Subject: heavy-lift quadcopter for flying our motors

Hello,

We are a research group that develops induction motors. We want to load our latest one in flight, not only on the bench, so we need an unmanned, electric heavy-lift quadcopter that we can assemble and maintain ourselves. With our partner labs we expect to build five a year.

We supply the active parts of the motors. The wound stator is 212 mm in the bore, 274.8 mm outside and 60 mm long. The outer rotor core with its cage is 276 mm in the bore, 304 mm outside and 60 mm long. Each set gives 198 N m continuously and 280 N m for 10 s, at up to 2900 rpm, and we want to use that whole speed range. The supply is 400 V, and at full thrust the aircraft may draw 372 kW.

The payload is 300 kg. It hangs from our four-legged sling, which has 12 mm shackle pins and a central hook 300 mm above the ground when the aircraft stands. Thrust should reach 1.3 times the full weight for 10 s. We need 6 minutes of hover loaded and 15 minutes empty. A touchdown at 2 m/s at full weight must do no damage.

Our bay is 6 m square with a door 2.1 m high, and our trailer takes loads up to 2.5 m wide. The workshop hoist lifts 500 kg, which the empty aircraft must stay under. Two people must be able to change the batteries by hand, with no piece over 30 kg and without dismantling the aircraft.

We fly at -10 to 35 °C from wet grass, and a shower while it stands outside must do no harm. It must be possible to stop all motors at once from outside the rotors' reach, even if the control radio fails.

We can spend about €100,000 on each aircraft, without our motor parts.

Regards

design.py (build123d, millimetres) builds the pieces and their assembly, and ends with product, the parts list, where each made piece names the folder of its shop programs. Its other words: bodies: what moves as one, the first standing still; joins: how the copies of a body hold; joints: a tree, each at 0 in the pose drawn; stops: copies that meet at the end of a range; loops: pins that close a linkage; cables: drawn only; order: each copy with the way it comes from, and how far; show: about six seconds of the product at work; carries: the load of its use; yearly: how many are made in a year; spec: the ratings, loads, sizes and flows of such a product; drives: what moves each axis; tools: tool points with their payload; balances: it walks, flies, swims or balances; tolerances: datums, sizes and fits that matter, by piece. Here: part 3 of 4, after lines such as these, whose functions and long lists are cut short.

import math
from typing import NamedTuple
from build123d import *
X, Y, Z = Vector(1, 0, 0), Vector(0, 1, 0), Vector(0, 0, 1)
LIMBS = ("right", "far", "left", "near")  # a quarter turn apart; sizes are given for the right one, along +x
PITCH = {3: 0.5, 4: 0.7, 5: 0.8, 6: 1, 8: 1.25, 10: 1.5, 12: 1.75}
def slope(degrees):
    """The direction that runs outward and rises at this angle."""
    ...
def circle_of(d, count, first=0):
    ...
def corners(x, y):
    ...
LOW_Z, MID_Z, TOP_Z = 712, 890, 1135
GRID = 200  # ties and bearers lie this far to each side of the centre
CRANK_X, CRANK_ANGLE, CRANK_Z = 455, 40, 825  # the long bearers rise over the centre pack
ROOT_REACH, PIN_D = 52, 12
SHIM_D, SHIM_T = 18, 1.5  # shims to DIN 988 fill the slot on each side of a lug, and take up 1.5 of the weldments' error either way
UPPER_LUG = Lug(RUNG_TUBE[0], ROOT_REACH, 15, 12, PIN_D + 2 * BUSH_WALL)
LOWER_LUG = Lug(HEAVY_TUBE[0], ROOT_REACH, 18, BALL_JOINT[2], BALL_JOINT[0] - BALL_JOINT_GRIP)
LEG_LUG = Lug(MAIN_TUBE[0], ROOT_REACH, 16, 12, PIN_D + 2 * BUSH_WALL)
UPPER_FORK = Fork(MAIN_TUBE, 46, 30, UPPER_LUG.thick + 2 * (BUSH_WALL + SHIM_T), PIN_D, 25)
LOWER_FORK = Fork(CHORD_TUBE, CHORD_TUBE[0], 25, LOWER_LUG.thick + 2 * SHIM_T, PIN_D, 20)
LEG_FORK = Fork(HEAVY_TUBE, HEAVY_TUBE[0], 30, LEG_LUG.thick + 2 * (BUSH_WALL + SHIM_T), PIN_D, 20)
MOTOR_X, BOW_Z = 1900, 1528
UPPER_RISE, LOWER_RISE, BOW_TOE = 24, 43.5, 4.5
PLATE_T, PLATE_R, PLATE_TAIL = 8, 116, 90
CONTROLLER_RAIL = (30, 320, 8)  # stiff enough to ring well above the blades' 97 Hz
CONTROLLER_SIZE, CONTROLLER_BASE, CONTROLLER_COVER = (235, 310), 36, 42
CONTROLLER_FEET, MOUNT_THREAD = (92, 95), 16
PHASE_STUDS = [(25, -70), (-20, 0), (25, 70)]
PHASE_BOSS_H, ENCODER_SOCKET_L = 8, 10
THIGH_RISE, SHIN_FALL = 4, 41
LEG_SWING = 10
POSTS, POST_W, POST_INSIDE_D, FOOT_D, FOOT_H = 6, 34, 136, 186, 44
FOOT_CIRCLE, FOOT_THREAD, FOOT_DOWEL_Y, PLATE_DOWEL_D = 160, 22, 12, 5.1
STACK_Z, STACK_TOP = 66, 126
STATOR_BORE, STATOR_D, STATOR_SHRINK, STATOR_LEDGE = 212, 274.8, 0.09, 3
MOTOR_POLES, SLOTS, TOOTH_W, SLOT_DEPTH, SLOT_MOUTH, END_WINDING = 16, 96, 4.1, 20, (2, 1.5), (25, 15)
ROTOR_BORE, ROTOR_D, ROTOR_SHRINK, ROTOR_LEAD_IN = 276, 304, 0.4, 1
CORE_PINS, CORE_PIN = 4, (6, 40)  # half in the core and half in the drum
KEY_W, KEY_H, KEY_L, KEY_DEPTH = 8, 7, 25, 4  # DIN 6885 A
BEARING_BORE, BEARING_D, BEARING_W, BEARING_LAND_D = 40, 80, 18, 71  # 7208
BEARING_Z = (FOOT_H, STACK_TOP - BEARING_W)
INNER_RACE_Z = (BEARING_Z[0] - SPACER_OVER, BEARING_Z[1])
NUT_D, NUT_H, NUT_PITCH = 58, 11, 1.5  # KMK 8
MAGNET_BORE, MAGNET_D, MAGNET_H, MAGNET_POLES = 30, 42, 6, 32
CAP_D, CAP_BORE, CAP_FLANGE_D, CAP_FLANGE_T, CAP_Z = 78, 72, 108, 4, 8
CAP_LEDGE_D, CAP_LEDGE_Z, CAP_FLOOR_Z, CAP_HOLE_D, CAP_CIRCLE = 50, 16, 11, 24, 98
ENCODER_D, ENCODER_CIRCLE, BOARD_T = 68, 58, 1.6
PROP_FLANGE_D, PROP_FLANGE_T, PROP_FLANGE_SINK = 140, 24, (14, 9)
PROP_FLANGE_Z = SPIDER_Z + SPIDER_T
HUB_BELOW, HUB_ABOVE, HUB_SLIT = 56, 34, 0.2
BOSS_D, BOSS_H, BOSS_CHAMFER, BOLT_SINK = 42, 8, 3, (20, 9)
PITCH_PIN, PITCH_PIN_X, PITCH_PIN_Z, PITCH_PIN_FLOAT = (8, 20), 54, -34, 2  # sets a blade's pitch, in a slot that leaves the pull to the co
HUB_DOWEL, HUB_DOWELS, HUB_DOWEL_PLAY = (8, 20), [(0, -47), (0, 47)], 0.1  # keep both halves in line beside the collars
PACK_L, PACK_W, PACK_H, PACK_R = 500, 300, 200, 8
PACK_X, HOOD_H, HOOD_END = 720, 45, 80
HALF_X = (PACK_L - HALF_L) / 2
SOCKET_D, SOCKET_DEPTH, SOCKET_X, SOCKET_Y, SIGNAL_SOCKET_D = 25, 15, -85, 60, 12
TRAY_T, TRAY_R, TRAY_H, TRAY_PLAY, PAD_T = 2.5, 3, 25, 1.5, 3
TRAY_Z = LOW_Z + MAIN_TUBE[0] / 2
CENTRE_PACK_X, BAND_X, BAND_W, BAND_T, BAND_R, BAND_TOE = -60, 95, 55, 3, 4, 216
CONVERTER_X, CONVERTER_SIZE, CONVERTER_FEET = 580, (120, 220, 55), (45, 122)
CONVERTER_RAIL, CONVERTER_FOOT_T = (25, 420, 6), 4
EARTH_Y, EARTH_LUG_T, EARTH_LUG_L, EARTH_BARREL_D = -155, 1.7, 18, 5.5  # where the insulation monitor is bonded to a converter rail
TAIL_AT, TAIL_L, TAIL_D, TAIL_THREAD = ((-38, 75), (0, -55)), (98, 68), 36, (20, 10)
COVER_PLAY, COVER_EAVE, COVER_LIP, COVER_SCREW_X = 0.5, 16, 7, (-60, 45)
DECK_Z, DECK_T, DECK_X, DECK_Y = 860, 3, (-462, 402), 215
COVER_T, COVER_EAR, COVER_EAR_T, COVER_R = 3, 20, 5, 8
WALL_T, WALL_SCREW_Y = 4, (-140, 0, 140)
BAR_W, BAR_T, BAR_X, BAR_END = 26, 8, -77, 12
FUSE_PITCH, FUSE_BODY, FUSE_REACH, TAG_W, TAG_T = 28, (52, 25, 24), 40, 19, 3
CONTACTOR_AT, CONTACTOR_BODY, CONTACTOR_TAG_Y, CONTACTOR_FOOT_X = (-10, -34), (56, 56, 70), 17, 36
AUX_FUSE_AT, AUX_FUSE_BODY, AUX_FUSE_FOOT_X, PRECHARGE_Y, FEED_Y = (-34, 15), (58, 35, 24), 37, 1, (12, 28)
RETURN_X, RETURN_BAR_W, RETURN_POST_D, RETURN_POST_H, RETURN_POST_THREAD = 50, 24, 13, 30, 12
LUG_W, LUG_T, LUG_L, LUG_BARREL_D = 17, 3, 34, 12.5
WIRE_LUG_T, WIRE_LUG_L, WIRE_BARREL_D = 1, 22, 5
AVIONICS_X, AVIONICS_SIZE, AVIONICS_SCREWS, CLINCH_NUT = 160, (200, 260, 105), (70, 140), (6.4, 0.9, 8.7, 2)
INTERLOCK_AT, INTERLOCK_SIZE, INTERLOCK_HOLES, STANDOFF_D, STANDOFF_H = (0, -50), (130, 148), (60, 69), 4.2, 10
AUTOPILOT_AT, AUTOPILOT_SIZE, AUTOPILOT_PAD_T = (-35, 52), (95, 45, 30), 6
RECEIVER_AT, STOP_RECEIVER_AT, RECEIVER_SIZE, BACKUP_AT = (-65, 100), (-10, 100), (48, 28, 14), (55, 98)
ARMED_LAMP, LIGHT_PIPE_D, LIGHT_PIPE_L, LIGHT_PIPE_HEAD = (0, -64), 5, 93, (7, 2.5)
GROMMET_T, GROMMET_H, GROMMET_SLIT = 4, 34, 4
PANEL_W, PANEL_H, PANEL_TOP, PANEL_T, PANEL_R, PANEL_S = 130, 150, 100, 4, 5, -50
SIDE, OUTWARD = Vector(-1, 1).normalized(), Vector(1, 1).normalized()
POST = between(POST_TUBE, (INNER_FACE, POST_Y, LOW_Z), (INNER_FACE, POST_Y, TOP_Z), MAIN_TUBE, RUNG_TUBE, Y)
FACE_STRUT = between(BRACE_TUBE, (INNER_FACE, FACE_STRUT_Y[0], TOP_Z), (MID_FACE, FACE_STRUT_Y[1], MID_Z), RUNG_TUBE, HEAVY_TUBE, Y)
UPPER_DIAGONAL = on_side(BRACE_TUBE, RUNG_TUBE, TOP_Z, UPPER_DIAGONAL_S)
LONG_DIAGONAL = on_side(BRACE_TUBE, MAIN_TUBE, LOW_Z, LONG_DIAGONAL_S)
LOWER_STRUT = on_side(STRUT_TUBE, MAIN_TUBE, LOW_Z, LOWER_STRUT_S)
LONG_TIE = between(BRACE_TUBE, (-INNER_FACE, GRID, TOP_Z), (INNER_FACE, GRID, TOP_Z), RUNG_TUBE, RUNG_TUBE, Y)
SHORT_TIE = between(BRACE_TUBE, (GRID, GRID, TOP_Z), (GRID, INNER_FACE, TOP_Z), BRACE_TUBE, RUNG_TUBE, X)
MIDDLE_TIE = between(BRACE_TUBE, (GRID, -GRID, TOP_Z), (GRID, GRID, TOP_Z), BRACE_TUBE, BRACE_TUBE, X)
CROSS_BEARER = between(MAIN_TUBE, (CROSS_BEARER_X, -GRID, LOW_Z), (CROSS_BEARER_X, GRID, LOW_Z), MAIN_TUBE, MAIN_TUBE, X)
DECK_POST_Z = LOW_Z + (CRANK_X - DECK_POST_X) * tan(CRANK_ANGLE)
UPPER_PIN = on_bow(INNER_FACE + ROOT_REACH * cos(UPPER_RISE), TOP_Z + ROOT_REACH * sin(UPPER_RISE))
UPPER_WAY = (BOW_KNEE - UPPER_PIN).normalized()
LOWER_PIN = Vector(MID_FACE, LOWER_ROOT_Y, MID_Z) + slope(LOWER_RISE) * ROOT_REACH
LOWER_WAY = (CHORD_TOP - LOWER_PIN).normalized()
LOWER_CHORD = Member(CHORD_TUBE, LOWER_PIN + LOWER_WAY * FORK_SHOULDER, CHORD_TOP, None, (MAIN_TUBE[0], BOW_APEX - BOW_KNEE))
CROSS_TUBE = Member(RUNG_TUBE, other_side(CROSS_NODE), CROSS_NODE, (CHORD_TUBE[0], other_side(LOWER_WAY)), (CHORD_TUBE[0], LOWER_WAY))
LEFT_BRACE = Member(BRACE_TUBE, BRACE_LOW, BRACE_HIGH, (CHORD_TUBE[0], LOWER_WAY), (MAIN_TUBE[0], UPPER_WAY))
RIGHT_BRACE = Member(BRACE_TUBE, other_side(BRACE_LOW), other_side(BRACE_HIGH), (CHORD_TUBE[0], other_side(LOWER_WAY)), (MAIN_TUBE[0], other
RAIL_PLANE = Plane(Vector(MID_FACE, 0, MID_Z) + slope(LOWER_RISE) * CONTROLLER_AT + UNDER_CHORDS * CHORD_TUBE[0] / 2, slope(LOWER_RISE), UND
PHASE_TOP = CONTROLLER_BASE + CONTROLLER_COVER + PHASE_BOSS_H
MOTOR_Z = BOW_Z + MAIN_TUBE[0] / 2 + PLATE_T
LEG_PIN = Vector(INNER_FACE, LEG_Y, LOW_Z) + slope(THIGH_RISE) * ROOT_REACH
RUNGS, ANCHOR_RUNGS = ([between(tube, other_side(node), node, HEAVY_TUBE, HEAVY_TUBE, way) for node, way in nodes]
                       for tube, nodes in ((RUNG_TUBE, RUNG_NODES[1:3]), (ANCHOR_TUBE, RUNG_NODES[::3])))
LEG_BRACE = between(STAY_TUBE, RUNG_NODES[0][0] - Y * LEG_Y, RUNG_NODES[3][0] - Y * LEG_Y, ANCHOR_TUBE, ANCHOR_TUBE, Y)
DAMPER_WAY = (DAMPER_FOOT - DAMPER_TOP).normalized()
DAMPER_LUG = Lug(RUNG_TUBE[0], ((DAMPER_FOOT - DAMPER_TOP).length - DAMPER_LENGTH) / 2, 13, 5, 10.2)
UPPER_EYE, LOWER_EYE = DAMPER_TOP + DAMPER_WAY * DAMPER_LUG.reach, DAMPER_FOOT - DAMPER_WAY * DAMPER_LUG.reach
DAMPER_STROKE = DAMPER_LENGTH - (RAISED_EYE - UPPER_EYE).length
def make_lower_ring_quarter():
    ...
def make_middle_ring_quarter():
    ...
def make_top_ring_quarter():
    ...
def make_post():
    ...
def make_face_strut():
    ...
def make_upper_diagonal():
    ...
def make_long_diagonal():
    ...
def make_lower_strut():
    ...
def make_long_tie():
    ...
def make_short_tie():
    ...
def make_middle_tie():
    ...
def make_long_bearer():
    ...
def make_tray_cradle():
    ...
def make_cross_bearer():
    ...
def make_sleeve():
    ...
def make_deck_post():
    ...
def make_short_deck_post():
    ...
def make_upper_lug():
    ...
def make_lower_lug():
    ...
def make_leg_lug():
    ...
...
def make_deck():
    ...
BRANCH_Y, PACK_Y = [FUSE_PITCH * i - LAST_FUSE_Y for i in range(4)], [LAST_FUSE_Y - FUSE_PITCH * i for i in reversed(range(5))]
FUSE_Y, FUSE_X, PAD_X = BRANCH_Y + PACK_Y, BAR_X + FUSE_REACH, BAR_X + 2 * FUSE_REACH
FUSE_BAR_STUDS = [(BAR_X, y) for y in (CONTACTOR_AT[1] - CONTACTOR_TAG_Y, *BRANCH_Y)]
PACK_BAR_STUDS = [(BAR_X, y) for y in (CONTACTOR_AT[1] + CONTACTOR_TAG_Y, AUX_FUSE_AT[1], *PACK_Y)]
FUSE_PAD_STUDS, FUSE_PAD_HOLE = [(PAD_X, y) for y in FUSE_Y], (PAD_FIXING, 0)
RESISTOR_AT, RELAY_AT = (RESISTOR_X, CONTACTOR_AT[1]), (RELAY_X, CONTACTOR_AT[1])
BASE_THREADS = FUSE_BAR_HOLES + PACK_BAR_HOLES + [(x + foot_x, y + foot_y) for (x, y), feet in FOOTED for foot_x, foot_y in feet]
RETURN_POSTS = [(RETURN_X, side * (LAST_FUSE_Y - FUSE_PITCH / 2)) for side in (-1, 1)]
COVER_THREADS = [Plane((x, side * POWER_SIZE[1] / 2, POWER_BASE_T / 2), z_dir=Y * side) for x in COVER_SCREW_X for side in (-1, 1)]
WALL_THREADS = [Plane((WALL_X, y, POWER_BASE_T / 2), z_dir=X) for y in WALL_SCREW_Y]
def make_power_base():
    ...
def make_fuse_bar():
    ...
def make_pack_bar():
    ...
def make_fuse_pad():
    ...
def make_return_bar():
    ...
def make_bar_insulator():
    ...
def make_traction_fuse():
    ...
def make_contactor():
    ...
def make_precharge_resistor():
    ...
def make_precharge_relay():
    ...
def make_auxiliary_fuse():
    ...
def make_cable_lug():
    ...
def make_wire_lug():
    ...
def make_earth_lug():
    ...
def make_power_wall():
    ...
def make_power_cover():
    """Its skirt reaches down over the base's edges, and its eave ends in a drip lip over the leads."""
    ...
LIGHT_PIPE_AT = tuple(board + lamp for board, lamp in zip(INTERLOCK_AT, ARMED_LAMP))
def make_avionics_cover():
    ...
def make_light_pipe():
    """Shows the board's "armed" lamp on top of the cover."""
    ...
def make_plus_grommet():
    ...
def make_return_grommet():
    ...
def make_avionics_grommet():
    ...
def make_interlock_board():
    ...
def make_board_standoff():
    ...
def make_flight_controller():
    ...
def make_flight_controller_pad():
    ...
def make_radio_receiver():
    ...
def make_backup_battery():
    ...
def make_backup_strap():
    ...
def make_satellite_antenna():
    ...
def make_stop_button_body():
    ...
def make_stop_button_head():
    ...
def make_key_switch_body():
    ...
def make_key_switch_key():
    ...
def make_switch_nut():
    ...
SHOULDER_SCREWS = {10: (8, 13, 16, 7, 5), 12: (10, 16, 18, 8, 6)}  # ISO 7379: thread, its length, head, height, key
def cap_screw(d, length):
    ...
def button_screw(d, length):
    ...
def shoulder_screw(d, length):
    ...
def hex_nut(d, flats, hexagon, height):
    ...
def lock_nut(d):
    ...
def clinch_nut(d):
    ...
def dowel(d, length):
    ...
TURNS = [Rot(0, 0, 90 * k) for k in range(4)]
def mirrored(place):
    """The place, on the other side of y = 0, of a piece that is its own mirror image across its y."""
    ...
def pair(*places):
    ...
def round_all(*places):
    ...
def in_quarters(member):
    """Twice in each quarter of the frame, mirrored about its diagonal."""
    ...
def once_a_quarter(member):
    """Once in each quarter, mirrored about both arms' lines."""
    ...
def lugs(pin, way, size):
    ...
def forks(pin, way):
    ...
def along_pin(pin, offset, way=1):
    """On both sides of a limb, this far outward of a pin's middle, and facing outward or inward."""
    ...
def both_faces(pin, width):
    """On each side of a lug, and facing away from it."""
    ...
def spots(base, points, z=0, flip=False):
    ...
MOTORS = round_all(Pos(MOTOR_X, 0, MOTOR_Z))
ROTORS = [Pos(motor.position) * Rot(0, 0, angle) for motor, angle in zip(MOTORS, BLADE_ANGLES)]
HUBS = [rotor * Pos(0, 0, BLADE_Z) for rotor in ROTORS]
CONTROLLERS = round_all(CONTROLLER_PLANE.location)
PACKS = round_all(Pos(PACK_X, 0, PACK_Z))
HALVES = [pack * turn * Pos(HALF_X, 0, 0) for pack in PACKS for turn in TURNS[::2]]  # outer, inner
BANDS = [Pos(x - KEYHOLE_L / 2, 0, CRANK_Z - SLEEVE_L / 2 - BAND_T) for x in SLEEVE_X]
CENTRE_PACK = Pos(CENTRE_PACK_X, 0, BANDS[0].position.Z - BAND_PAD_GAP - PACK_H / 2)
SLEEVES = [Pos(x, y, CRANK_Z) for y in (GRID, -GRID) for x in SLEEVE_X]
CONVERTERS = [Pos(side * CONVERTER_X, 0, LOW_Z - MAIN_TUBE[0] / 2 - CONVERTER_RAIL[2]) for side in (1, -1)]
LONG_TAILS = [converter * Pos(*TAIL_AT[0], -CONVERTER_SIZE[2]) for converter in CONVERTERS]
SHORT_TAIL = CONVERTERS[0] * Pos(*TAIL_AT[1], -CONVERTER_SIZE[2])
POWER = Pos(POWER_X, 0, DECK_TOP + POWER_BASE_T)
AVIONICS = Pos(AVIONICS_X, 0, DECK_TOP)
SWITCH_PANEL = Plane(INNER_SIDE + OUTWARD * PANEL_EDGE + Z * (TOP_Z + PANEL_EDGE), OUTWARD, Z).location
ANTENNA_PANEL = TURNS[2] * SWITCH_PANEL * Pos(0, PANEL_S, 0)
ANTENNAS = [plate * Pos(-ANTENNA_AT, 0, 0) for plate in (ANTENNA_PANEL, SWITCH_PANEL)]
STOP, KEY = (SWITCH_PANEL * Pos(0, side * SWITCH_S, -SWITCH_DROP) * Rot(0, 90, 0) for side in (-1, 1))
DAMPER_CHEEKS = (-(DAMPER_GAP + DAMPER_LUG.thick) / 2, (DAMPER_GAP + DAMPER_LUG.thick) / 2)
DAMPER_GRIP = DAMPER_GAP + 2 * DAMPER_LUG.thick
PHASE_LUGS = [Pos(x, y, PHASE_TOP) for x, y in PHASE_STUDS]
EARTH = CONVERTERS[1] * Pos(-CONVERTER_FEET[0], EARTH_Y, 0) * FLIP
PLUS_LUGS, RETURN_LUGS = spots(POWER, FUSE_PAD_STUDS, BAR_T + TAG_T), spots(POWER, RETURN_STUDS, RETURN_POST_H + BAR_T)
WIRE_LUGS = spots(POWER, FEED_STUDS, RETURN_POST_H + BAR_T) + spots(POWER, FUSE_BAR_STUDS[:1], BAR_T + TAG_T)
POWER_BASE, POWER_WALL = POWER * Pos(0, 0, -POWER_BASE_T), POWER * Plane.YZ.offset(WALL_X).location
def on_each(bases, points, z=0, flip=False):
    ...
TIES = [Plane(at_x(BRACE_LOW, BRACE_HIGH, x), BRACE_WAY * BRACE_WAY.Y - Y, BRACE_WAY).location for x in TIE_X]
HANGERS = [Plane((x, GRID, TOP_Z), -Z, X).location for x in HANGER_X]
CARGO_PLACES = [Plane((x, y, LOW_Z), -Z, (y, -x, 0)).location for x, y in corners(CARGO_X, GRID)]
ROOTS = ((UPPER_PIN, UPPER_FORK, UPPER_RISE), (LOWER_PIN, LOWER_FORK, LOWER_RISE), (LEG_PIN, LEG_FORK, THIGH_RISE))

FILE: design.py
CENTRE = [(0, 0)]
PLACES = {
    "Lower ring quarter": round_all(Pos(0, 0, LOW_Z)),
    "Middle ring quarter": round_all(Pos(0, 0, MID_Z)),
    "Top ring quarter": round_all(Pos(0, 0, TOP_Z)),
    "Post": in_quarters(POST),
    "Face strut": in_quarters(FACE_STRUT),
    "Upper diagonal": in_quarters(UPPER_DIAGONAL),
    "Long diagonal": once_a_quarter(LONG_DIAGONAL),
    "Lower strut": once_a_quarter(LOWER_STRUT),
    "Long tie": pair(LONG_TIE.plane.location),
    "Short tie": once_a_quarter(SHORT_TIE),
    "Middle tie": [turn * MIDDLE_TIE.plane.location for turn in TURNS[::2]],
    "Long bearer": pair(Pos(0, GRID, 0)),
    "Cross bearer": round_all(CROSS_BEARER.plane.location)[::2],
    "Tray cradle": TURNS[1::2],
    "Sleeve": SLEEVES,
    "Deck post": [Pos(x, y, DECK_POST_Z) * TURNS[0 if x > 0 else 2] for x, y in LONG_POSTS],
    "Short deck post": spots(Location(), SHORT_POSTS, CRANK_Z),
    "Upper lug": round_all(*lugs(UPPER_PIN, slope(UPPER_RISE), UPPER_LUG)),
    "Lower lug": round_all(*lugs(LOWER_PIN, slope(LOWER_RISE), LOWER_LUG)),
    "Leg lug": round_all(*lugs(LEG_PIN, slope(THIGH_RISE), LEG_LUG)),
    "Cargo lug": CARGO_PLACES[::2],
    "Mirrored cargo lug": CARGO_PLACES[1::2],
    "Tray": round_all(Pos(PACK_X, 0, TRAY_Z)),
    "Converter rail": on_each(CONVERTERS, [(side * CONVERTER_FEET[0], 0) for side in (-1, 1)]),
    "Antenna plate": [ANTENNA_PANEL],
    "Switch plate": [SWITCH_PANEL],
    "Arm bow": TURNS,
    "Lower chord": round_all(*pair(LOWER_CHORD.plane.location)),
    "Cross tube": round_all(CROSS_TUBE.plane.location),
    "Left brace": round_all(LEFT_BRACE.plane.location),
    "Right brace": round_all(RIGHT_BRACE.plane.location),
    "Upper fork": round_all(*forks(UPPER_PIN, UPPER_WAY)),
    "Lower fork": round_all(*forks(LOWER_PIN, LOWER_WAY)),
    "Damper lug": round_all(*[at for eye, way in ((UPPER_EYE, DAMPER_WAY), (LOWER_EYE, -DAMPER_WAY)) for y in DAMPER_CHEEKS for at in lugs(eye + Y * y, way, DAMPER_LUG)]),
    "Motor plate": MOTORS,
    "Controller rail": round_all(*spots(RAIL_PLANE.location, [(side * CONTROLLER_FEET[0], 0) for side in (-1, 1)])),
    "Upper arm bolt": round_all(*along_pin(UPPER_PIN, -UPPER_FORK.flats / 2)),
    "Upper arm nut": round_all(*along_pin(UPPER_PIN, -UPPER_FORK.flats / 2, -1)),
    "Lower arm bolt": round_all(*along_pin(LOWER_PIN, -LOWER_FORK.flats / 2)),
    "Lower arm nut": round_all(*along_pin(LOWER_PIN, -LOWER_FORK.flats / 2, -1)),
    "Ball joint": round_all(*along_pin(LOWER_PIN, 0)),
    "Pin shim": round_all(*[at for pin, size, _ in ROOTS for at in both_faces(pin, size.slot - 2 * SHIM_T)]),
    "Controller base": CONTROLLERS,
    "Controller cover": on_each(CONTROLLERS, CENTRE, CONTROLLER_BASE),
    "Controller screw": on_each(CONTROLLERS, corners(*CONTROLLER_FEET), -CONTROLLER_RAIL[2], flip=True),
    "Phase lug": [controller * at for controller in CONTROLLERS for at in PHASE_LUGS],
    "Phase screw": on_each(CONTROLLERS, PHASE_STUDS, PHASE_TOP + LUG_T),
    "Phase boot": on_each(CONTROLLERS, PHASE_STUDS, PHASE_TOP - PHASE_BOSS_H),
    "Earth lug": [EARTH],
    "Rail earth screw": spots(EARTH, CENTRE, EARTH_LUG_T),
    "Earth nut": spots(EARTH, CENTRE, -CONVERTER_RAIL[2], flip=True),
    "Power lead tie": round_all(*TIES),
    "Signal lead tie": round_all(*map(mirrored, TIES)),
    "Power hanger": round_all(*HANGERS),
    "Signal hanger": round_all(*map(mirrored, HANGERS)),
    "Left rail": TURNS,
    "Right rail": TURNS,
    "Rung": round_all(*[rung.plane.location for rung in RUNGS]),
    "Anchor rung": round_all(*[rung.plane.location for rung in ANCHOR_RUNGS]),
    "Red leg brace": round_all(LEG_BRACE.plane.location)[:3],
    "Blue leg brace": round_all(LEG_BRACE.plane.location)[3:],
    "Leg fork": round_all(*forks(LEG_PIN, slope(THIGH_RISE))),
    "Pivot bush": round_all(*both_faces(LEG_PIN, LEG_LUG.thick), *both_faces(UPPER_PIN, UPPER_LUG.thick)),
    "Pivot bolt": round_all(*along_pin(LEG_PIN, -LEG_FORK.flats / 2)),
    "Pivot nut": round_all(*along_pin(LEG_PIN, -LEG_FORK.flats / 2, -1)),
    "Damper barrel": round_all(*forks(UPPER_EYE, DAMPER_WAY)),
    "Damper slider": round_all(*forks(LOWER_EYE, DAMPER_WAY)),
    "Damper bolt": round_all(*[at for eye in (UPPER_EYE, LOWER_EYE) for at in along_pin(eye, DAMPER_GRIP / 2, -1)]),
    "Damper nut": round_all(*[at for eye in (UPPER_EYE, LOWER_EYE) for at in along_pin(eye, DAMPER_GRIP / 2)]),
    "Stator carrier": MOTORS,
    "Bearing liner": MOTORS,
    "Stator key": [motor * Pos(STATOR_BORE / 2 - KEY_DEPTH, 0, KEY_Z) * Rot(0, 90, 0) for motor in MOTORS],
    "Stator core": MOTORS,
    "Stator winding": MOTORS,
    "Bearing outer ring": [motor * Pos(0, 0, z) for motor in MOTORS for z in BEARING_Z],
    "Bearing inner ring": [motor * Pos(0, 0, z) for motor in MOTORS for z in INNER_RACE_Z],
    "Bearing spacer": on_each(ROTORS, CENTRE, INNER_RACE_Z[0] + BEARING_W),
    "Shaft": ROTORS,
    "Shaft nut": on_each(ROTORS, CENTRE, INNER_RACE_Z[0] - NUT_H),
    "Encoder magnet": ROTORS,
    "Encoder cap": MOTORS,
    "Encoder board": on_each(MOTORS, CENTRE, CAP_LEDGE_Z),
    "Encoder screw": on_each(MOTORS, ENCODER_HOLES, CAP_LEDGE_Z + BOARD_T),
    "Cap screw": on_each(MOTORS, CAP_HOLES, CAP_TOP - CAP_FLANGE_T, flip=True),
    "Motor dowel": on_each(MOTORS, FOOT_DOWELS, DOWEL_DEPTH, flip=True),
    "Motor bolt": on_each(MOTORS, circle_of(FOOT_CIRCLE, POSTS), -PLATE_T, flip=True),
    "Rotor drum": ROTORS,
    "Rotor core": ROTORS,
    "Rotor cage": ROTORS,
    "Core pin": on_each(ROTORS, CORE_PIN_HOLES, STACK_Z),
    "Core ring": ROTORS,
    "Rotor spider": ROTORS,
    "Drum screw": on_each(ROTORS, DRUM_HOLES, PROP_FLANGE_Z),
    "Propeller flange": on_each(ROTORS, CENTRE, PROP_FLANGE_Z),
    "Flange screw": on_each(ROTORS, FLANGE_HOLES, PROP_FLANGE_Z + PROP_FLANGE_T - PROP_FLANGE_SINK[1]),
    "Hub lower half": HUBS,
    "Pitch pin": on_each(HUBS, [(PITCH_PIN_X, 0), (-PITCH_PIN_X, 0)], PITCH_PIN_Z),
    "Hub dowel": on_each(HUBS, HUB_DOWELS, -HUB_DOWEL[1] / 2),
    "Hub upper half": HUBS,
    "Hub bolt": on_each(HUBS, HUB_BOLTS, HUB_ABOVE + BOSS_H - BOLT_SINK[1]),
    "Anticlockwise shank": [hub * turn for hub in HUBS[::2] for turn in TURNS[::2]],
    "Anticlockwise blade": [hub * turn for hub in HUBS[::2] for turn in TURNS[::2]],
    "Clockwise shank": [hub * turn for hub in HUBS[1::2] for turn in TURNS[::2]],
    "Clockwise blade": [hub * turn for hub in HUBS[1::2] for turn in TURNS[::2]],
    "Pack pad": on_each(PACKS, CENTRE, -PAD_T),
    "Pack case": HALVES,
    "Pack hood": HALVES,
    "Pack strap": round_all(*[Pos(PACK_X + side * HALF_X, 0, TRAY_Z) for side in (1, -1)]),
    "Centre pack": [CENTRE_PACK],
    "Band bar": BANDS,
    "Band pad": on_each(BANDS, CENTRE, -PAD_T),
    "Pack band": BANDS,
    "Band bolt": on_each(BANDS, BAND_HOLES, -BAND_T, flip=True),
    "Pack plug": on_each(HALVES, HALF_SOCKETS, PACK_H) + [CENTRE_PACK * socket for socket in CENTRE_SOCKETS],
    "Signal plug": on_each(HALVES, [(SOCKET_X, 0)], PACK_H) + [CENTRE_PACK * CENTRE_SIGNAL],
    "Charge plug": [CENTRE_PACK * socket for socket in CHARGE_SOCKETS],
    "Converter": CONVERTERS,
    "Converter screw": on_each(CONVERTERS, corners(*CONVERTER_FEET), -CONVERTER_FOOT_T, flip=True),
    "Long tail": LONG_TAILS,
    "Short tail": [SHORT_TAIL],
    "Gland plug": spots(CONVERTERS[1], TAIL_AT[1:], -CONVERTER_SIZE[2], flip=True),
    "Service plug": on_each(LONG_TAILS, CENTRE, -TAIL_L[0]) + spots(SHORT_TAIL, CENTRE, -TAIL_L[1]),
    "Deck": [Pos(0, 0, DECK_Z)],
    "Deck screw": spots(Location(), DECK_HOLES, DECK_TOP),
    "Power base": [POWER_BASE],

    "Base fixing screw": spots(Location(), BASE_HOLES, DECK_Z, flip=True),
    "Fuse bar": [POWER],
    "Pack bar": [POWER],
    "Fuse pad": spots(POWER, FUSE_PAD_STUDS),
    "Bar insulator": spots(POWER, RETURN_POSTS),
    "Return bar": spots(POWER, CENTRE, RETURN_POST_H),
    "Return bar screw": spots(POWER, RETURN_POSTS, RETURN_POST_H + BAR_T),
    "Branch fuse": spots(POWER, [(FUSE_X, y) for y in BRANCH_Y]),
    "Pack fuse": spots(POWER, [(FUSE_X, y) for y in PACK_Y]),
    "Contactor": spots(POWER, [CONTACTOR_AT]),
    "Precharge resistor": spots(POWER, [RESISTOR_AT]),
    "Precharge relay": spots(POWER, [RELAY_AT]),
    "Auxiliary fuse": spots(POWER, [AUX_FUSE_AT]),
    "Base screw": spots(POWER, BASE_THREADS, BAR_T) + [POWER_BASE * thread.offset(WALL_T).location for thread in WALL_THREADS],
    "Cable lug": PLUS_LUGS + RETURN_LUGS,
    "Wire lug": WIRE_LUGS,
    "Terminal screw": on_each(RETURN_LUGS, CENTRE, LUG_T) + on_each(WIRE_LUGS, CENTRE, WIRE_LUG_T) + spots(POWER, FUSE_BAR_STUDS[1:] + PACK_BAR_STUDS, BAR_T + TAG_T),
    "Fuse screw": on_each(PLUS_LUGS, CENTRE, LUG_T),
    "Power wall": [POWER_WALL],
    "Power cover": [POWER],
    "Plus grommet": spots(POWER_WALL, CENTRE, WALL_T),
    "Return grommet": spots(POWER_WALL, CENTRE, WALL_T),
    "Power box screw": [POWER_BASE * thread.offset(COVER_PLAY + COVER_T).location for thread in COVER_THREADS],
    "Board standoff": spots(Location(), STANDOFF_HOLES, DECK_Z),
    "Interlock board": spots(AVIONICS, [INTERLOCK_AT], STANDOFF_H - DECK_T),
    "Board screw": spots(Location(), STANDOFF_HOLES, DECK_Z + STANDOFF_H + BOARD_T),
    "Flight controller pad": spots(AVIONICS, [AUTOPILOT_AT]),
    "Flight controller": spots(AVIONICS, [AUTOPILOT_AT], AUTOPILOT_PAD_T),
    "Radio receiver": spots(AVIONICS, [RECEIVER_AT]),
    "Stop receiver": spots(AVIONICS, [STOP_RECEIVER_AT]),
    "Backup battery": spots(AVIONICS, [BACKUP_AT]),
    "Backup strap": spots(AVIONICS, [BACKUP_AT]),
    "Avionics cover": [AVIONICS],
    "Light pipe": spots(AVIONICS, [LIGHT_PIPE_AT], AVIONICS_SIZE[2]),
    "Avionics grommet": [AVIONICS * Plane.YZ.offset(x).location for x in (AVIONICS_SIZE[0] / 2, -AVIONICS_SIZE[0] / 2 - GROMMET_T)],
    "Avionics screw": spots(AVIONICS, corners(*AVIONICS_SCREWS), COVER_EAR_T),
    "Box nut": spots(Location(), AVIONICS_HOLES, DECK_Z, flip=True),
    "Satellite antenna": ANTENNAS,
    "Antenna nut": on_each(ANTENNAS, CENTRE, -PANEL_T, flip=True),
    "Stop button body": [STOP],
    "Stop button head": [STOP],
    "Key switch body": [KEY],
    "Key switch key": [KEY],
    "Switch nut": on_each([STOP, KEY], CENTRE, -PANEL_T, flip=True),
}


def placed(piece, shape):
    return [at * shape for at in PLACES[piece]]


if __name__ == "__main__":
    assembly = Compound(children=[
        *placed("Lower ring quarter", make_lower_ring_quarter()),  # Lower ring quarter
        *placed("Middle ring quarter", make_middle_ring_quarter()),  # Middle ring quarter
        *placed("Top ring quarter", make_top_ring_quarter()),  # Top ring quarter
        *placed("Post", make_post()),  # Post
        *placed("Face strut", make_face_strut()),  # Face strut
        *placed("Upper diagonal", make_upper_diagonal()),  # Upper diagonal
        *placed("Long diagonal", make_long_diagonal()),  # Long diagonal
        *placed("Lower strut", make_lower_strut()),  # Lower strut
        *placed("Long tie", make_long_tie()),  # Long tie
        *placed("Short tie", make_short_tie()),  # Short tie
        *placed("Middle tie", make_middle_tie()),  # Middle tie
        *placed("Long bearer", make_long_bearer()),  # Long bearer
        *placed("Cross bearer", make_cross_bearer()),  # Cross bearer
        *placed("Tray cradle", make_tray_cradle()),  # Tray cradle
        *placed("Sleeve", make_sleeve()),  # Sleeve
        *placed("Deck post", make_deck_post()),  # Deck post
        *placed("Short deck post", make_short_deck_post()),  # Short deck post
        *placed("Upper lug", make_upper_lug()),  # Upper lug
        *placed("Lower lug", make_lower_lug()),  # Lower lug
        *placed("Leg lug", make_leg_lug()),  # Leg lug
        *placed("Cargo lug", make_cargo_lug()),  # Cargo lug
        *placed("Mirrored cargo lug", make_mirrored_cargo_lug()),  # Mirrored cargo lug
        *placed("Tray", make_tray()),  # Tray
        *placed("Converter rail", make_converter_rail()),  # Converter rail
        *placed("Antenna plate", make_antenna_plate()),  # Antenna plate
        *placed("Switch plate", make_switch_plate()),  # Switch plate
        *placed("Arm bow", make_arm_bow()),  # Arm bow
        *placed("Lower chord", make_lower_chord()),  # Lower chord
        *placed("Cross tube", make_cross_tube()),  # Cross tube
        *placed("Left brace", make_left_brace()),  # Left brace
        *placed("Right brace", make_right_brace()),  # Right brace
        *placed("Upper fork", make_upper_fork()),  # Upper fork
        *placed("Lower fork", make_lower_fork()),  # Lower fork
        *placed("Damper lug", make_damper_lug()),  # Damper lug
        *placed("Motor plate", make_motor_plate()),  # Motor plate
        *placed("Controller rail", make_controller_rail()),  # Controller rail
        *placed("Upper arm bolt", shoulder_screw(PIN_D, UPPER_FORK.flats)),  # Upper arm bolt
        *placed("Upper arm nut", lock_nut(10)),  # Upper arm nut
        *placed("Lower arm bolt", shoulder_screw(PIN_D, LOWER_FORK.flats)),  # Lower arm bolt
        *placed("Lower arm nut", lock_nut(10)),  # Lower arm nut
        *placed("Ball joint", make_ball_joint()),  # Ball joint
        *placed("Pin shim", make_pin_shim()),  # Pin shim
        *placed("Controller base", make_controller_base()),  # Controller base
        *placed("Controller cover", make_controller_cover()),  # Controller cover
        *placed("Controller screw", cap_screw(6, 20)),  # Controller screw
        *placed("Phase lug", make_cable_lug()),  # Phase lug
        *placed("Phase screw", button_screw(8, 16)),  # Phase screw
        *placed("Phase boot", make_phase_boot()),  # Phase boot
        *placed("Earth lug", make_earth_lug()),  # Earth lug
        *placed("Rail earth screw", cap_screw(5, 16)),  # Rail earth screw
        *placed("Earth nut", lock_nut(5)),  # Earth nut
        *placed("Power lead tie", make_power_lead_tie()),  # Power lead tie
        *placed("Signal lead tie", make_signal_lead_tie()),  # Signal lead tie
        *placed("Power hanger", make_power_hanger()),  # Power hanger
        *placed("Signal hanger", make_signal_hanger()),  # Signal hanger
        *placed("Left rail", make_left_rail()),  # Left rail
        *placed("Right rail", make_right_rail()),  # Right rail
        *placed("Rung", make_rung()),  # Rung
        *placed("Anchor rung", make_anchor_rung()),  # Anchor rung
        *placed("Red leg brace", make_leg_brace()),  # Red leg brace
        *placed("Blue leg brace", make_leg_brace()),  # Blue leg brace
        *placed("Leg fork", make_leg_fork()),  # Leg fork
        *placed("Pivot bush", make_pivot_bush()),  # Pivot bush
        *placed("Pivot bolt", shoulder_screw(PIN_D, LEG_FORK.flats)),  # Pivot bolt
        *placed("Pivot nut", lock_nut(10)),  # Pivot nut
        *placed("Damper barrel", make_damper_barrel()),  # Damper barrel
        *placed("Damper slider", make_damper_slider()),  # Damper slider
        *placed("Damper bolt", shoulder_screw(10, DAMPER_GRIP)),  # Damper bolt
        *placed("Damper nut", lock_nut(8)),  # Damper nut
        *placed("Stator carrier", make_stator_carrier()),  # Stator carrier
        *placed("Bearing liner", make_bearing_liner()),  # Bearing liner
        *placed("Stator key", make_stator_key()),  # Stator key
        *placed("Stator core", make_stator_core()),  # Stator core
        *placed("Stator winding", make_stator_winding()),  # Stator winding
        *placed("Bearing outer ring", make_bearing_outer_ring()),  # Bearing outer ring
        *placed("Bearing inner ring", make_bearing_inner_ring()),  # Bearing inner ring
        *placed("Bearing spacer", make_bearing_spacer()),  # Bearing spacer
        *placed("Shaft", make_shaft()),  # Shaft
        *placed("Shaft nut", make_shaft_nut()),  # Shaft nut
        *placed("Encoder magnet", make_encoder_magnet()),  # Encoder magnet
        *placed("Encoder cap", make_encoder_cap()),  # Encoder cap
        *placed("Encoder board", make_encoder_board()),  # Encoder board
        *placed("Encoder screw", button_screw(3, 8)),  # Encoder screw
        *placed("Cap screw", cap_screw(4, 16)),  # Cap screw
        *placed("Motor dowel", dowel(5, 14)),  # Motor dowel
        *placed("Motor bolt", cap_screw(10, 25)),  # Motor bolt
        *placed("Rotor drum", make_rotor_drum()),  # Rotor drum
        *placed("Rotor core", make_rotor_core()),  # Rotor core
        *placed("Rotor cage", make_rotor_cage()),  # Rotor cage
        *placed("Core pin", dowel(*CORE_PIN)),  # Core pin
        *placed("Core ring", make_core_ring()),  # Core ring
        *placed("Rotor spider", make_rotor_spider()),  # Rotor spider
        *placed("Drum screw", button_screw(5, 16)),  # Drum screw
        *placed("Propeller flange", make_propeller_flange()),  # Propeller flange
        *placed("Flange screw", cap_screw(8, 35)),  # Flange screw
        *placed("Hub lower half", make_hub_lower_half()),  # Hub lower half
        *placed("Pitch pin", dowel(*PITCH_PIN)),  # Pitch pin
        *placed("Hub dowel", dowel(*HUB_DOWEL)),  # Hub dowel
        *placed("Hub upper half", make_hub_upper_half()),  # Hub upper half
        *placed("Hub bolt", cap_screw(12, 110)),  # Hub bolt
        *placed("Anticlockwise shank", make_blade_shank()),  # Anticlockwise shank
        *placed("Anticlockwise blade", make_anticlockwise_blade()),  # Anticlockwise blade
        *placed("Clockwise shank", make_blade_shank()),  # Clockwise shank
        *placed("Clockwise blade", make_clockwise_blade()),  # Clockwise blade
        *placed("Pack pad", make_pack_pad()),  # Pack pad
        *placed("Pack case", make_pack_case()),  # Pack case
        *placed("Pack hood", make_pack_hood()),  # Pack hood
        *placed("Pack strap", make_pack_strap()),  # Pack strap
        *placed("Centre pack", make_centre_pack()),  # Centre pack
        *placed("Band bar", make_band_bar()),  # Band bar
        *placed("Band pad", make_band_pad()),  # Band pad
        *placed("Pack band", make_pack_band()),  # Pack band
        *placed("Band bolt", button_screw(8, 20)),  # Band bolt
        *placed("Pack plug", make_pack_plug()),  # Pack plug
        *placed("Signal plug", make_signal_plug()),  # Signal plug
        *placed("Charge plug", make_charge_plug()),  # Charge plug
        *placed("Converter", make_converter()),  # Converter
        *placed("Converter screw", cap_screw(4, 10)),  # Converter screw
        *placed("Long tail", make_long_tail()),  # Long tail
        *placed("Short tail", make_short_tail()),  # Short tail
        *placed("Gland plug", make_gland_plug()),  # Gland plug
        *placed("Service plug", make_service_plug()),  # Service plug
        *placed("Deck", make_deck()),  # Deck
        *placed("Deck screw", cap_screw(6, 12)),  # Deck screw
        *placed("Power base", make_power_base()),  # Power base
        *placed("Base fixing screw", cap_screw(5, 10)),  # Base fixing screw
        *placed("Fuse bar", make_fuse_bar()),  # Fuse bar
        *placed("Pack bar", make_pack_bar()),  # Pack bar
        *placed("Fuse pad", make_fuse_pad()),  # Fuse pad
        *placed("Bar insulator", make_bar_insulator()),  # Bar insulator
        *placed("Return bar", make_return_bar()),  # Return bar
        *placed("Return bar screw", cap_screw(6, 16)),  # Return bar screw
        *placed("Branch fuse", make_traction_fuse()),  # Branch fuse
        *placed("Pack fuse", make_traction_fuse()),  # Pack fuse
        *placed("Contactor", make_contactor()),  # Contactor
        *placed("Precharge resistor", make_precharge_resistor()),  # Precharge resistor
        *placed("Precharge relay", make_precharge_relay()),  # Precharge relay
        *placed("Auxiliary fuse", make_auxiliary_fuse()),  # Auxiliary fuse
        *placed("Base screw", button_screw(4, 16)),  # Base screw
        *placed("Cable lug", make_cable_lug()),  # Cable lug
        *placed("Wire lug", make_wire_lug()),  # Wire lug
        *placed("Terminal screw", button_screw(8, 12)),  # Terminal screw
        *placed("Fuse screw", button_screw(8, 16)),  # Fuse screw
        *placed("Power wall", make_power_wall()),  # Power wall
        *placed("Power cover", make_power_cover()),  # Power cover
        *placed("Plus grommet", make_plus_grommet()),  # Plus grommet
        *placed("Return grommet", make_return_grommet()),  # Return grommet
        *placed("Power box screw", cap_screw(5, 16)),  # Power box screw
        *placed("Board standoff", make_board_standoff()),  # Board standoff
        *placed("Interlock board", make_interlock_board()),  # Interlock board
        *placed("Board screw", button_screw(3, 6)),  # Board screw
        *placed("Flight controller pad", make_flight_controller_pad()),  # Flight controller pad
        *placed("Flight controller", make_flight_controller()),  # Flight controller
        *placed("Radio receiver", make_radio_receiver()),  # Radio receiver
        *placed("Stop receiver", make_radio_receiver()),  # Stop receiver
        *placed("Backup battery", make_backup_battery()),  # Backup battery
        *placed("Backup strap", make_backup_strap()),  # Backup strap
        *placed("Avionics cover", make_avionics_cover()),  # Avionics cover
        *placed("Light pipe", make_light_pipe()),  # Light pipe
        *placed("Avionics grommet", make_avionics_grommet()),  # Avionics grommet
        *placed("Avionics screw", cap_screw(5, 12)),  # Avionics screw
        *placed("Box nut", clinch_nut(5)),  # Box nut
        *placed("Satellite antenna", make_satellite_antenna()),  # Satellite antenna
        *placed("Antenna nut", hex_nut(12, 18, 6, 6)),  # Antenna nut
        *placed("Stop button body", make_stop_button_body()),  # Stop button body
        *placed("Stop button head", make_stop_button_head()),  # Stop button head
        *placed("Key switch body", make_key_switch_body()),  # Key switch body
        *placed("Key switch key", make_key_switch_key()),  # Key switch key
        *placed("Switch nut", make_switch_nut()),  # Switch nut
    ])


# ---------------------------------------------------------------- the product
def all_of(*pieces):
    return [f"{piece}-{i + 1}" for piece in pieces for i in range(len(PLACES[piece]))]


def of(k, *pieces):
    """The copies on limb k, or in quarter k."""
    return [name for piece in pieces for name in all_of(piece)[k * len(PLACES[piece]) // 4:(k + 1) * len(PLACES[piece]) // 4]]


def one(k, piece):
    return of(k, piece)[0]


def place_of(copy):
    piece, _, number = copy.rpartition("-")
    return PLACES[piece][int(number) - 1]


def turn(k, vector):
    return Vector(vector).rotate(Axis.Z, 90 * k)


def leg_brace(k):
    return all_of("Red leg brace", "Blue leg brace")[k]


def blades(k):
    """The shank and the blade of each of a rotor's two blades."""
    hand = ("Anticlockwise", "Clockwise")[k % 2]
    return [[f"{hand} {part}-{k // 2 * 2 + i}" for part in ("shank", "blade")] for i in (1, 2)]


def made(piece, finish, material="aluminium 6061-T6", folder=None):
    return {piece: {"folder": folder or piece.lower().replace(" ", "_"), "material": material, "finish": finish}}


def bought(piece, name, finish, material, grams, threads=()):
    """Threads: male or not, diameter, pitch, from, to."""
    entry = {"bought": name, "finish": finish, "material": material, "grams": grams}
    if threads:
        entry["threads"] = [dict(zip(("male", "d", "pitch", "from", "to"), thread)) for thread in threads]
    return {piece: entry}


FRAME_PAINT, SHEET = "#cfd0d2 paint", "aluminium 5052-H32"
WELDED = ["Lower ring quarter", "Middle ring quarter", "Top ring quarter", "Post", "Face strut", "Upper diagonal", "Long diagonal", "Lower strut", "Long tie",
          "Short tie", "Middle tie", "Long bearer", "Cross bearer", "Tray cradle", "Sleeve", "Deck post", "Short deck post", "Upper lug", "Lower lug", "Leg lug",
          "Cargo lug", "Mirrored cargo lug", "Converter rail", "Arm bow", "Lower chord", "Cross tube", "Left brace", "Right brace", "Upper fork", "Lower fork", "Damper lug", "Motor plate",
          "Controller rail", "Left rail", "Right rail", "Rung", "Anchor rung", "Leg fork"]
# Nuts have nylon inserts. Screws in tapped holes are class 10.9 with a locking patch to DIN 267-28, which their names leave out
STANDARD = {"Upper arm nut": "ISO7040 M10", "Lower arm nut": "ISO7040 M10",
            "Controller screw": "ISO4762 M6x20", "Phase screw": "ISO7380 M8x16", "Pivot nut": "ISO7040 M10", "Damper nut": "ISO7040 M8",
            "Encoder screw": "ISO7380 M3x8", "Cap screw": "ISO4762 M4x16", "Motor dowel": "ISO2338 5x14", "Pitch pin": "ISO2338 8x20",
            "Hub dowel": "ISO2338 8x20", "Core pin": "ISO2338 6x40", "Motor bolt": "ISO4762 M10x25",
            "Drum screw": "ISO7380 M5x16", "Flange screw": "ISO4762 M8x35", "Hub bolt": "ISO4762 M12x110", "Band bolt": "ISO7380 M8x20",
            "Converter screw": "ISO4762 M4x10", "Deck screw": "ISO4762 M6x12", "Return bar screw": "ISO4762 M6x16",
            "Base screw": "ISO7380 M4x16", "Base fixing screw": "ISO4762 M5x10", "Terminal screw": "ISO7380 M8x12", "Power box screw": "ISO4762 M5x16", "Board standoff": "STANDOFF M3x10",
            "Board screw": "ISO7380 M3x6", "Avionics screw": "ISO4762 M5x12", "Box nut": "CLINCH M5", "Antenna nut": "ISO4035 M12x1",
            "Rail earth screw": "ISO4762 M5x16", "Earth nut": "ISO7040 M5", "Fuse screw": "ISO7380 M8x16"}
MOTOR = f"frameless induction motor 400 V 60 kW, 85 kW for 10 s, {MOTOR_POLES} poles, class H: stator 275 x 60 with star-delta winding and thermistor, outer rotor {ROTOR_D} x 60 with copper cage"
BEARING = "angular contact ball bearing 7208 2RS, 40 x 80 x 18, universally matched"
DAMPER = "gas spring shock absorber with eyes, length 300, stroke 92, 1500 N, oil damped to 3200 N, with end buffers"
INVERTER = "induction motor controller 400 V 250 A, 350 A for 10 s, vector control, CAN, encoder input, safe torque off"
PACK = "lithium battery module 200 V 15 Ah 170 A, 200 A for 10 s, with BMS protection on CAN, contactor with precharge, fuse and thermistors"
STOP_BUTTON = "emergency stop button 22 mm, 40 mm head, twist release, 2 NC, solder tabs"
KEY_SWITCH = "panel key switch 22 mm, 3 positions, maintained, 3 NO, solder tabs"
SERVICE_LEAD = "touch-proof charge and service plug 600 V 120 A, its pilot and 12 V cores in a sleeved tail with M20 gland"
STEEL_STACK = "electrical steel M270-35A"

pieces = {piece: {"bought": name, "finish": "zinc steel"} for piece, name in STANDARD.items()}

for entry in [
    *(made(piece, FRAME_PAINT) for piece in WELDED),
    *(made(piece, FRAME_PAINT, SHEET) for piece in ("Tray", "Antenna plate", "Switch plate")),
    made("Red leg brace", "#b3302a paint", folder="leg_brace"),
    made("Blue leg brace", "#2f8fd0 paint", folder="leg_brace"),
    *(made(piece, "aluminium") for piece in ("Stator carrier", "Rotor drum", "Rotor spider")),
    *(made(piece, "aluminium", "aluminium 7075-T6") for piece in ("Propeller flange", "Hub lower half", "Hub upper half")),
    made("Encoder cap", "black anodised aluminium"),
    *(made(piece, "steel", "alloy steel 42CrMo4") for piece in ("Shaft", "Bearing spacer", "Bearing liner")),
    *(made(piece, "green", "FR4") for piece in ("Encoder board", "Interlock board")),
    *(made(piece, "black rubber", "rubber EPDM") for piece in ("Plus grommet", "Return grommet", "Avionics grommet")),
    *(made(piece, "black foam", "foam") for piece in ("Pack pad", "Band pad", "Flight controller pad")),
    *(made(piece, "black paint", SHEET) for piece in ("Pack band", "Band bar")),
    made("Deck", "aluminium", SHEET),
    made("Power base", "#6b4a2b plastic", "phenolic laminate"),
    *(made(piece, "tin", "copper") for piece in ("Fuse bar", "Pack bar", "Fuse pad", "Return bar")),
    *(made(piece, "#e8e6df plastic", "PA12") for piece in ("Power cover", "Power wall")),  # of the flame-retardant powder
    made("Avionics cover", "black plastic", "PA12"),
    bought("Stator core", MOTOR, "dark grey paint", STEEL_STACK, 7000),
    bought("Stator winding", MOTOR, "copper", "copper", 4700),
    bought("Rotor core", MOTOR, "dark grey paint", STEEL_STACK, 4400),
    bought("Rotor cage", MOTOR, "copper", "copper", 2700),
    bought("Core ring", "two-turn spiral retaining ring for a 304 bore, groove 311 x 2.2", "steel", "stainless spring steel 301", 125),
    bought("Stator key", "parallel key DIN6885 A 8 x 7 x 25, steel C45", "bright steel", "steel C45", 10),
    bought("Bearing inner ring", BEARING, "steel", "bearing steel 100Cr6", 170),
    bought("Bearing outer ring", BEARING, "steel", "bearing steel 100Cr6", 200),
    bought("Shaft nut", "shaft lock nut KMK 8, M40x1.5, with locking insert", "steel", "steel C45", 85, [(False, BEARING_BORE, NUT_PITCH, [0, 0, 0], [0, 0, NUT_H])]),
    bought("Encoder magnet", f"polymer ring magnet 42 x 30 x 6, {MAGNET_POLES} poles", "black plastic", "ferrite in PA6", 15),
    *(bought(f"{hand} {part}", f"carbon propeller blade with shank, 1620 mm disc, {hand.lower()}", finish, material, grams)
      for hand in ("Anticlockwise", "Clockwise") for part, finish, material, grams in (("shank", "aluminium", "aluminium 7075-T6", 250), ("blade", "#232326 plastic", "carbon fibre", 770))),
    bought("Controller base", INVERTER, "#dcdcd8 paint", "aluminium 6061-T6", 4500,
           [(False, 6, PITCH[6], [x, y, 0], [x, y, MOUNT_THREAD]) for x, y in corners(*CONTROLLER_FEET)]
           + [(False, 8, PITCH[8], [x, y, PHASE_TOP], [x, y, PHASE_TOP - 16]) for x, y in PHASE_STUDS]),
    bought("Controller cover", INVERTER, "black plastic", "PA6-GF30 V0", 2000),
    *(bought(piece, f"tinned tube crimp lug {area} mm2, hole 8.4", "tin", "copper", 18) for piece, area in (("Phase lug", 50), ("Cable lug", 35))),
    bought("Phase boot", "insulating terminal boot for an M8 stud and a 50 mm2 lug, 600 V", "#c4c4c0 rubber", "silicone", 8),
    bought("Earth lug", "bare ring terminal 6 mm2, M5", "tin", "copper", 2.2),
    bought("Pivot bush", "flanged composite bush 12 x 14 x 7, flange 20", "tin-plated steel", "mild steel strip with sintered bronze and PTFE lining", 3.35),
    *(bought(piece, f"shoulder screw {d} x {length}, M{SHOULDER_SCREWS[d][0]}, ISO 7379, 12.9, zinc flake coated", "zinc steel", "alloy steel 12.9", grams,
             [(True, SHOULDER_SCREWS[d][0], PITCH[SHOULDER_SCREWS[d][0]], [0, 0, 0], [0, 0, -SHOULDER_SCREWS[d][1]])])
      for piece, d, length, grams in (("Upper arm bolt", PIN_D, UPPER_FORK.flats, 49), ("Lower arm bolt", PIN_D, LOWER_FORK.flats, 45),
                                      ("Pivot bolt", PIN_D, LEG_FORK.flats, 49), ("Damper bolt", 10, DAMPER_GRIP, 30))),
    bought("Ball joint", "spherical plain bearing GE 12 C, 12 x 22 x 10, maintenance-free", "steel", "bearing steel 100Cr6", 16),
    bought("Pin shim", "shim rings 12 x 18, steel, DIN 988, stacked to 1.5", "steel", "mild steel S235", 1.6),
    bought("Damper barrel", DAMPER, "#2a2a2c paint", "aluminium 7075-T6", 480),
    bought("Damper slider", DAMPER, "#2a2a2c paint", "steel C45", 420),
    bought("Pack case", PACK, "#1b1c20 plastic", "PC-ABS V0", 12750),
    bought("Pack hood", PACK, "#13a5a0 plastic", "PC-ABS V0", 750),
    bought("Centre pack", PACK.replace("module 200", "pack 400") + ", insulation monitor, and two charge sockets behind their own contactor and 125 A fuse",
           "#1b1c20 plastic", "PC-ABS V0", 27000),
    bought("Pack strap", "battery strap 40 mm with cam buckle, polyester webbing", "black fabric", "fabric", 120),
    *(bought(piece, f"cable tie 7.6 wide, {length} long, weatherproof", "#b9babd plastic", "PA6", 3)
      for piece, length in (("Power lead tie", 200), ("Signal lead tie", 150), ("Power hanger", 300), ("Signal hanger", 200))),
    bought("Pack plug", "keyed and latching high-voltage battery plug 600 V 200 A, 35 mm2", "#e2621f plastic", "PA6-GF30 V0", 70),
    bought("Signal plug", "keyed and latching M12 signal plug, 5 pins", "black plastic", "PA6", 20),
    bought("Charge plug", "keyed and latching two-pole battery plug 600 V 120 A with pilot contacts", "black plastic", "PC V0", 60),
    bought("Gland plug", "blanking plug M20x1.5 with hexagon socket", "black plastic", "PA6", 5, [(True, TAIL_THREAD[0], 1.5, [0, 0, 0], [0, 0, -TAIL_THREAD[1]])]),
    bought("Service plug", SERVICE_LEAD, "#11786c plastic", "PC V0", 150),
    *(bought(piece, SERVICE_LEAD, "black plastic", "PVC", grams, [(True, TAIL_THREAD[0], 1.5, [0, 0, 0], [0, 0, TAIL_THREAD[1]])]) for piece, grams in (("Long tail", 130), ("Short tail", 90))),
    bought("Converter", "isolated DC-DC converter 400 V to 14 V 300 W, fused input, with two ground supply inputs", "#9a9a96 paint", "aluminium A380", 1500,
           [(False, TAIL_THREAD[0], 1.5, [x, y, -CONVERTER_SIZE[2]], [x, y, TAIL_THREAD[1] + 2 - CONVERTER_SIZE[2]]) for x, y in TAIL_AT]),
    bought("Bar insulator", "bus bar insulator 13 x 30, M6 male-female", "#8c2a1c plastic", "PBT-GF30 V0", 14,
           [(True, 6, PITCH[6], [0, 0, 0], [0, 0, -RETURN_POST_THREAD]), (False, 6, PITCH[6], [0, 0, RETURN_POST_H], [0, 0, RETURN_POST_H - RETURN_POST_THREAD])]),
    *(bought(piece, f"bolted traction fuse 500 V DC {amps} A", "white plastic", "ceramic", 100) for piece, amps in (("Branch fuse", 250), ("Pack fuse", 200))),
    bought("Wire lug", "tinned tube crimp lug 2.5 mm2, hole 8.4", "tin", "copper", 2),
    bought("Contactor", "DC contactor 900 V 700 A, 1000 A for 60 s, with auxiliary contact, coil 12 V 8 W", "black plastic", "PBT-GF30 V0", 750),
    bought("Precharge resistor", "self-protecting PTC precharge resistor 100 ohm 500 V, housed", "grey plastic", "PBT-GF30 V0", 25),
    bought("Precharge relay", "DC relay 450 V 10 A, coil 12 V 2 W", "black plastic", "PBT-GF30 V0", 60),
    bought("Auxiliary fuse", "bar-mounted three-way fuse holder with fuses 10 x 38, 600 V DC 4 A", "black plastic", "PBT-GF30 V0", 70),
    bought("Flight controller", "flight controller 5 V 3 W with two supply inputs, three inertial units, barometer and two CAN buses", "#e2621f plastic", "ABS", 90),
    bought("Radio receiver", "radio control and telemetry receiver 868 MHz 5 V", "black plastic", "ABS", 20),
    bought("Stop receiver", "radio stop receiver 433 MHz 12 V with a latching 3 A relay, open at power-up", "#e0c020 plastic", "ABS", 30),
    bought("Backup battery", "lithium iron phosphate backup battery 12.8 V 1.5 Ah with protection, balancer and thermistor", "#2f5fb0 plastic", "PVC", 180),
    bought("Backup strap", "hook-and-loop strap 20 x 200", "black fabric", "fabric", 4),
    bought("Light pipe", f"panel light pipe {LIGHT_PIPE_D} x {LIGHT_PIPE_L} with domed head", "clear", "PC", 2),
    bought("Satellite antenna", "GNSS receiver and compass with antenna, 5 V, M12 stud", "#b9babd plastic", "ASA", 55, [(True, 12, 1, [0, 0, 0], [0, 0, -14])]),
    bought("Stop button body", STOP_BUTTON, "#e0c020 plastic", "PA6", 35, [(True, 22, 1.5, [0, 0, 0], [0, 0, -16])]),
    bought("Stop button head", STOP_BUTTON, "red plastic", "PA6", 14),
    bought("Key switch body", KEY_SWITCH, "black plastic", "PA6", 32, [(True, 22, 1.5, [0, 0, 0], [0, 0, -16])]),
    bought("Key switch key", KEY_SWITCH, "chrome", "zinc", 24),
    bought("Switch nut", "panel ring nut M22x1.5", "grey plastic", "PA6", 3, [(False, 22, 1.5, [0, 0, 0], [0, 0, 6])]),
]:
    pieces.update(entry)
pieces["Core ring"]["flexible"] = True

bodies, joints, loops, stops, drives = {"frame": []}, [], [], [], []
for k, limb in enumerate(LIMBS):
    rotor, leg = f"{limb} rotor", f"{limb} leg"
    bodies[rotor] = of(k, "Shaft", "Bearing inner ring", "Bearing spacer", "Shaft nut", "Encoder magnet", "Rotor drum", "Rotor core", "Rotor cage", "Rotor spider",
                       "Core pin", "Core ring", "Drum screw", "Propeller flange", "Flange screw", "Hub lower half", "Pitch pin", "Hub dowel", "Hub upper half", "Hub bolt") + sum(blades(k), [])
    bodies[leg] = of(k, "Left rail", "Right rail", "Rung", "Anchor rung", "Leg fork", "Pivot bolt", "Pivot nut") + [leg_brace(k)]
    bodies[leg] += of(k, "Damper lug")[4:] + of(k, "Damper bolt")[2:] + of(k, "Damper nut")[2:]
    joints.append({"name": rotor, "type": "hinge", "on": "frame", "moves": rotor, "at": turn(k, (MOTOR_X, 0, MOTOR_Z + KEY_Z)), "axis": Z * (-1) ** k})
    # Direct drive, 60 kW at 2900 rpm; the controller allows the peak for 10 s, and watches the winding's thermistor
    drives.append({"joint": rotor, "by": of(k, "Stator core", "Rotor core"), "rated": 198, "peak": 280, "speed": 2900 * 6, "brake": False})
    struts = list(zip(of(k, "Damper barrel"), of(k, "Damper slider")))
    # Both dampers hold the leg and end its swing; one is named
    joints.append({"name": leg, "type": "hinge", "on": "frame", "moves": leg, "at": turn(k, LEG_PIN), "axis": turn(k, -Y), "range": [0, LEG_SWING], "holds_by": struts[0]})
    stops += [{"joint": leg, "at": end, "between": struts[0]} for end in (0, LEG_SWING)]
    for i, (barrel, slider) in enumerate(struts):
        top, foot = place_of(barrel).position, place_of(slider).position
        swing, stroke = f"{limb} damper {i + 1}", f"{limb} stroke {i + 1}"
        bodies[swing], bodies[stroke] = [barrel], [slider]
        joints.append({"name": swing, "type": "hinge", "on": "frame", "moves": swing, "at": top, "axis": turn(k, -Y)})
        joints.append({"name": stroke, "type": "slide", "on": swing, "moves": stroke, "at": foot, "axis": turn(k, -DAMPER_WAY), "range": [0, DAMPER_STROKE], "holds_by": [barrel, slider]})
        loops.append({"between": [stroke, leg], "at": foot, "axis": turn(k, Y)})
bodies["stop button"], bodies["arming key"] = ["Stop button head-1"], ["Key switch key-1"]
joints += [{"name": "stop button", "type": "slide", "on": "frame", "moves": "stop button", "at": STOP.position, "axis": -OUTWARD, "range": [0, 5],
            "holds_by": ["Stop button body-1", "Stop button head-1"]},
           {"name": "arming key", "type": "hinge", "on": "frame", "moves": "arming key", "at": KEY.position, "axis": -OUTWARD, "range": [0, 90],
            "holds_by": ["Key switch body-1", "Key switch key-1"]}]

joins = []


def join(kind, copies, *others):
    joins.extend([copy, other, kind] for copy in copies for other in others)


def join_each(kind, copies, others):
    joins.extend([copy, other, kind] for copy, other in zip(copies, others))


def side_plugs(k):
    return PACK_PLUGS[4 * k:4 * k + 4] + SIGNAL_PLUGS[2 * k:2 * k + 2]


CARGO_LUGS = [lug for lugs in zip(all_of("Cargo lug"), all_of("Mirrored cargo lug")) for lug in lugs]
PACK_PLUGS, SIGNAL_PLUGS = all_of("Pack plug"), all_of("Signal plug")
CENTRE_PLUGS = PACK_PLUGS[-2:] + SIGNAL_PLUGS[-1:] + all_of("Charge plug")
RINGS = ("Lower ring quarter", "Middle ring quarter", "Top ring quarter")
for k in range(4):  # all welds are TIG; each weldment is then aged whole
    low, mid, top = (one(k, piece) for piece in RINGS)
    before, half = (k - 1) % 4, k // 2 + 1
    for piece in RINGS:
        join("weld", of(k, piece), one(before, piece))
    join("weld", of(k, "Post"), low, top)
    join("weld", of(k, "Face strut", "Upper diagonal"), mid, top)
    join("weld", of(k, "Long diagonal", "Lower strut"), low, mid)
    join("weld", of(k, "Short tie"), top, f"Long tie-{half}")
    join("weld", [f"Long tie-{half}"], top)
    join("weld", [f"Long bearer-{half}"], low, *of(k, "Sleeve", "Deck post", "Short deck post"), CARGO_LUGS[k])
    bearer, rings = f"{('Cross bearer', 'Tray cradle')[k % 2]}-{half}", (low, one(before, RINGS[0]))
    join("weld", [bearer], *(rings if k % 2 else all_of("Long bearer")))
    join("weld", of(k, "Tray"), bearer, *rings)
    join("weld", of(k, "Converter rail"), *all_of("Long bearer"))
    for piece, on in zip(("Leg lug", "Lower lug", "Upper lug"), RINGS):
        join_each("weld", of(k, piece), [one(k, on), one(before, on)])
    bow, chords = one(k, "Arm bow"), of(k, "Lower chord")
    join("weld", of(k, "Lower chord", "Left brace", "Right brace", "Upper fork", "Motor plate"), bow)
    join("weld", of(k, "Cross tube", "Controller rail"), *chords)
    join_each("weld", of(k, "Left brace", "Right brace", "Lower fork"), chords * 2)
    join("weld", of(k, "Damper lug")[:4], one(k, "Cross tube"))
    rails, rungs = of(k, "Left rail", "Right rail"), of(k, "Rung", "Anchor rung")
    join("weld", rails[:1] + rungs, rails[1])
    join("weld", rungs, rails[0])
    join("weld", [leg_brace(k)], *of(k, "Anchor rung"))
    join("weld", of(k, "Damper lug")[4:], one(k, "Rung"))
    join_each("weld", of(k, "Leg fork"), rails)
    join_each("press", of(k, "Pivot bush", "Ball joint"), of(k, "Leg lug") * 2 + of(k, "Upper lug") * 2 + of(k, "Lower lug"))
    join("press", of(k, "Stator core", "Bearing liner", "Motor dowel"), one(k, "Stator carrier"))  # the liner and both cores are shrunk
    join("press", of(k, "Bearing outer ring"), one(k, "Bearing liner"))
    join("press", of(k, "Bearing inner ring"), one(k, "Shaft"))
    join("press", of(k, "Rotor core"), one(k, "Rotor drum"))
    join("press", of(k, "Pitch pin", "Hub dowel"), one(k, "Hub lower half"))
    join("press", of(k, "Phase boot"), one(k, "Controller base"))  # stretched over the stud's boss
    join("glue", of(k, "Encoder magnet"), one(k, "Shaft"))
    overhead = [f"Short tie-{k + 1}", f"Short tie-{k}"] if k % 2 else [f"Long tie-{half}", f"Long tie-{3 - half}"]
    for piece, tube in zip(("Power lead tie", "Signal lead tie", "Power hanger", "Signal hanger"), of(k, "Left brace", "Right brace") + overhead):
        join("tie", of(k, piece), tube)
    join("glue", of(k, "Pack pad"), one(k, "Tray"))
    join("tie", of(k, "Pack strap"), one(k, "Tray"))
    join_each("tie", of(k, "Pack strap"), of(k, "Pack hood"))
    outer, inner = of(k, "Pack hood")  # each plug has a key and a latch of its own
    join_each("press", side_plugs(k), [outer, outer, inner, inner, outer, inner])
join("weld", all_of("Middle tie"), *all_of("Long tie"))
join_each("weld", ["Switch plate-1", "Antenna plate-1"], all_of(RINGS[2])[::2])
join("press", CENTRE_PLUGS, "Centre pack-1")
join("glue", all_of("Pack band"), "Centre pack-1")  # foam tape, so that they come down with the pack
join_each("glue", all_of("Band pad"), all_of("Band bar"))
join("press", all_of("Board standoff", "Box nut"), "Deck-1")
join("glue", all_of("Flight controller pad", "Radio receiver", "Stop receiver"), "Deck-1")  # foam tape
join("tie", all_of("Backup strap"), "Backup battery-1", "Deck-1")
join("glue", all_of("Plus grommet", "Return grommet"), "Power wall-1")
join("glue", all_of("Avionics grommet", "Light pipe"), "Avionics cover-1")
join("glue", all_of("Flight controller"), "Flight controller pad-1")


def put(copies, way=None, travel=None):
    return {"put": copies} if way is None else {"put": copies, "from": way.normalized(), "travel": travel}
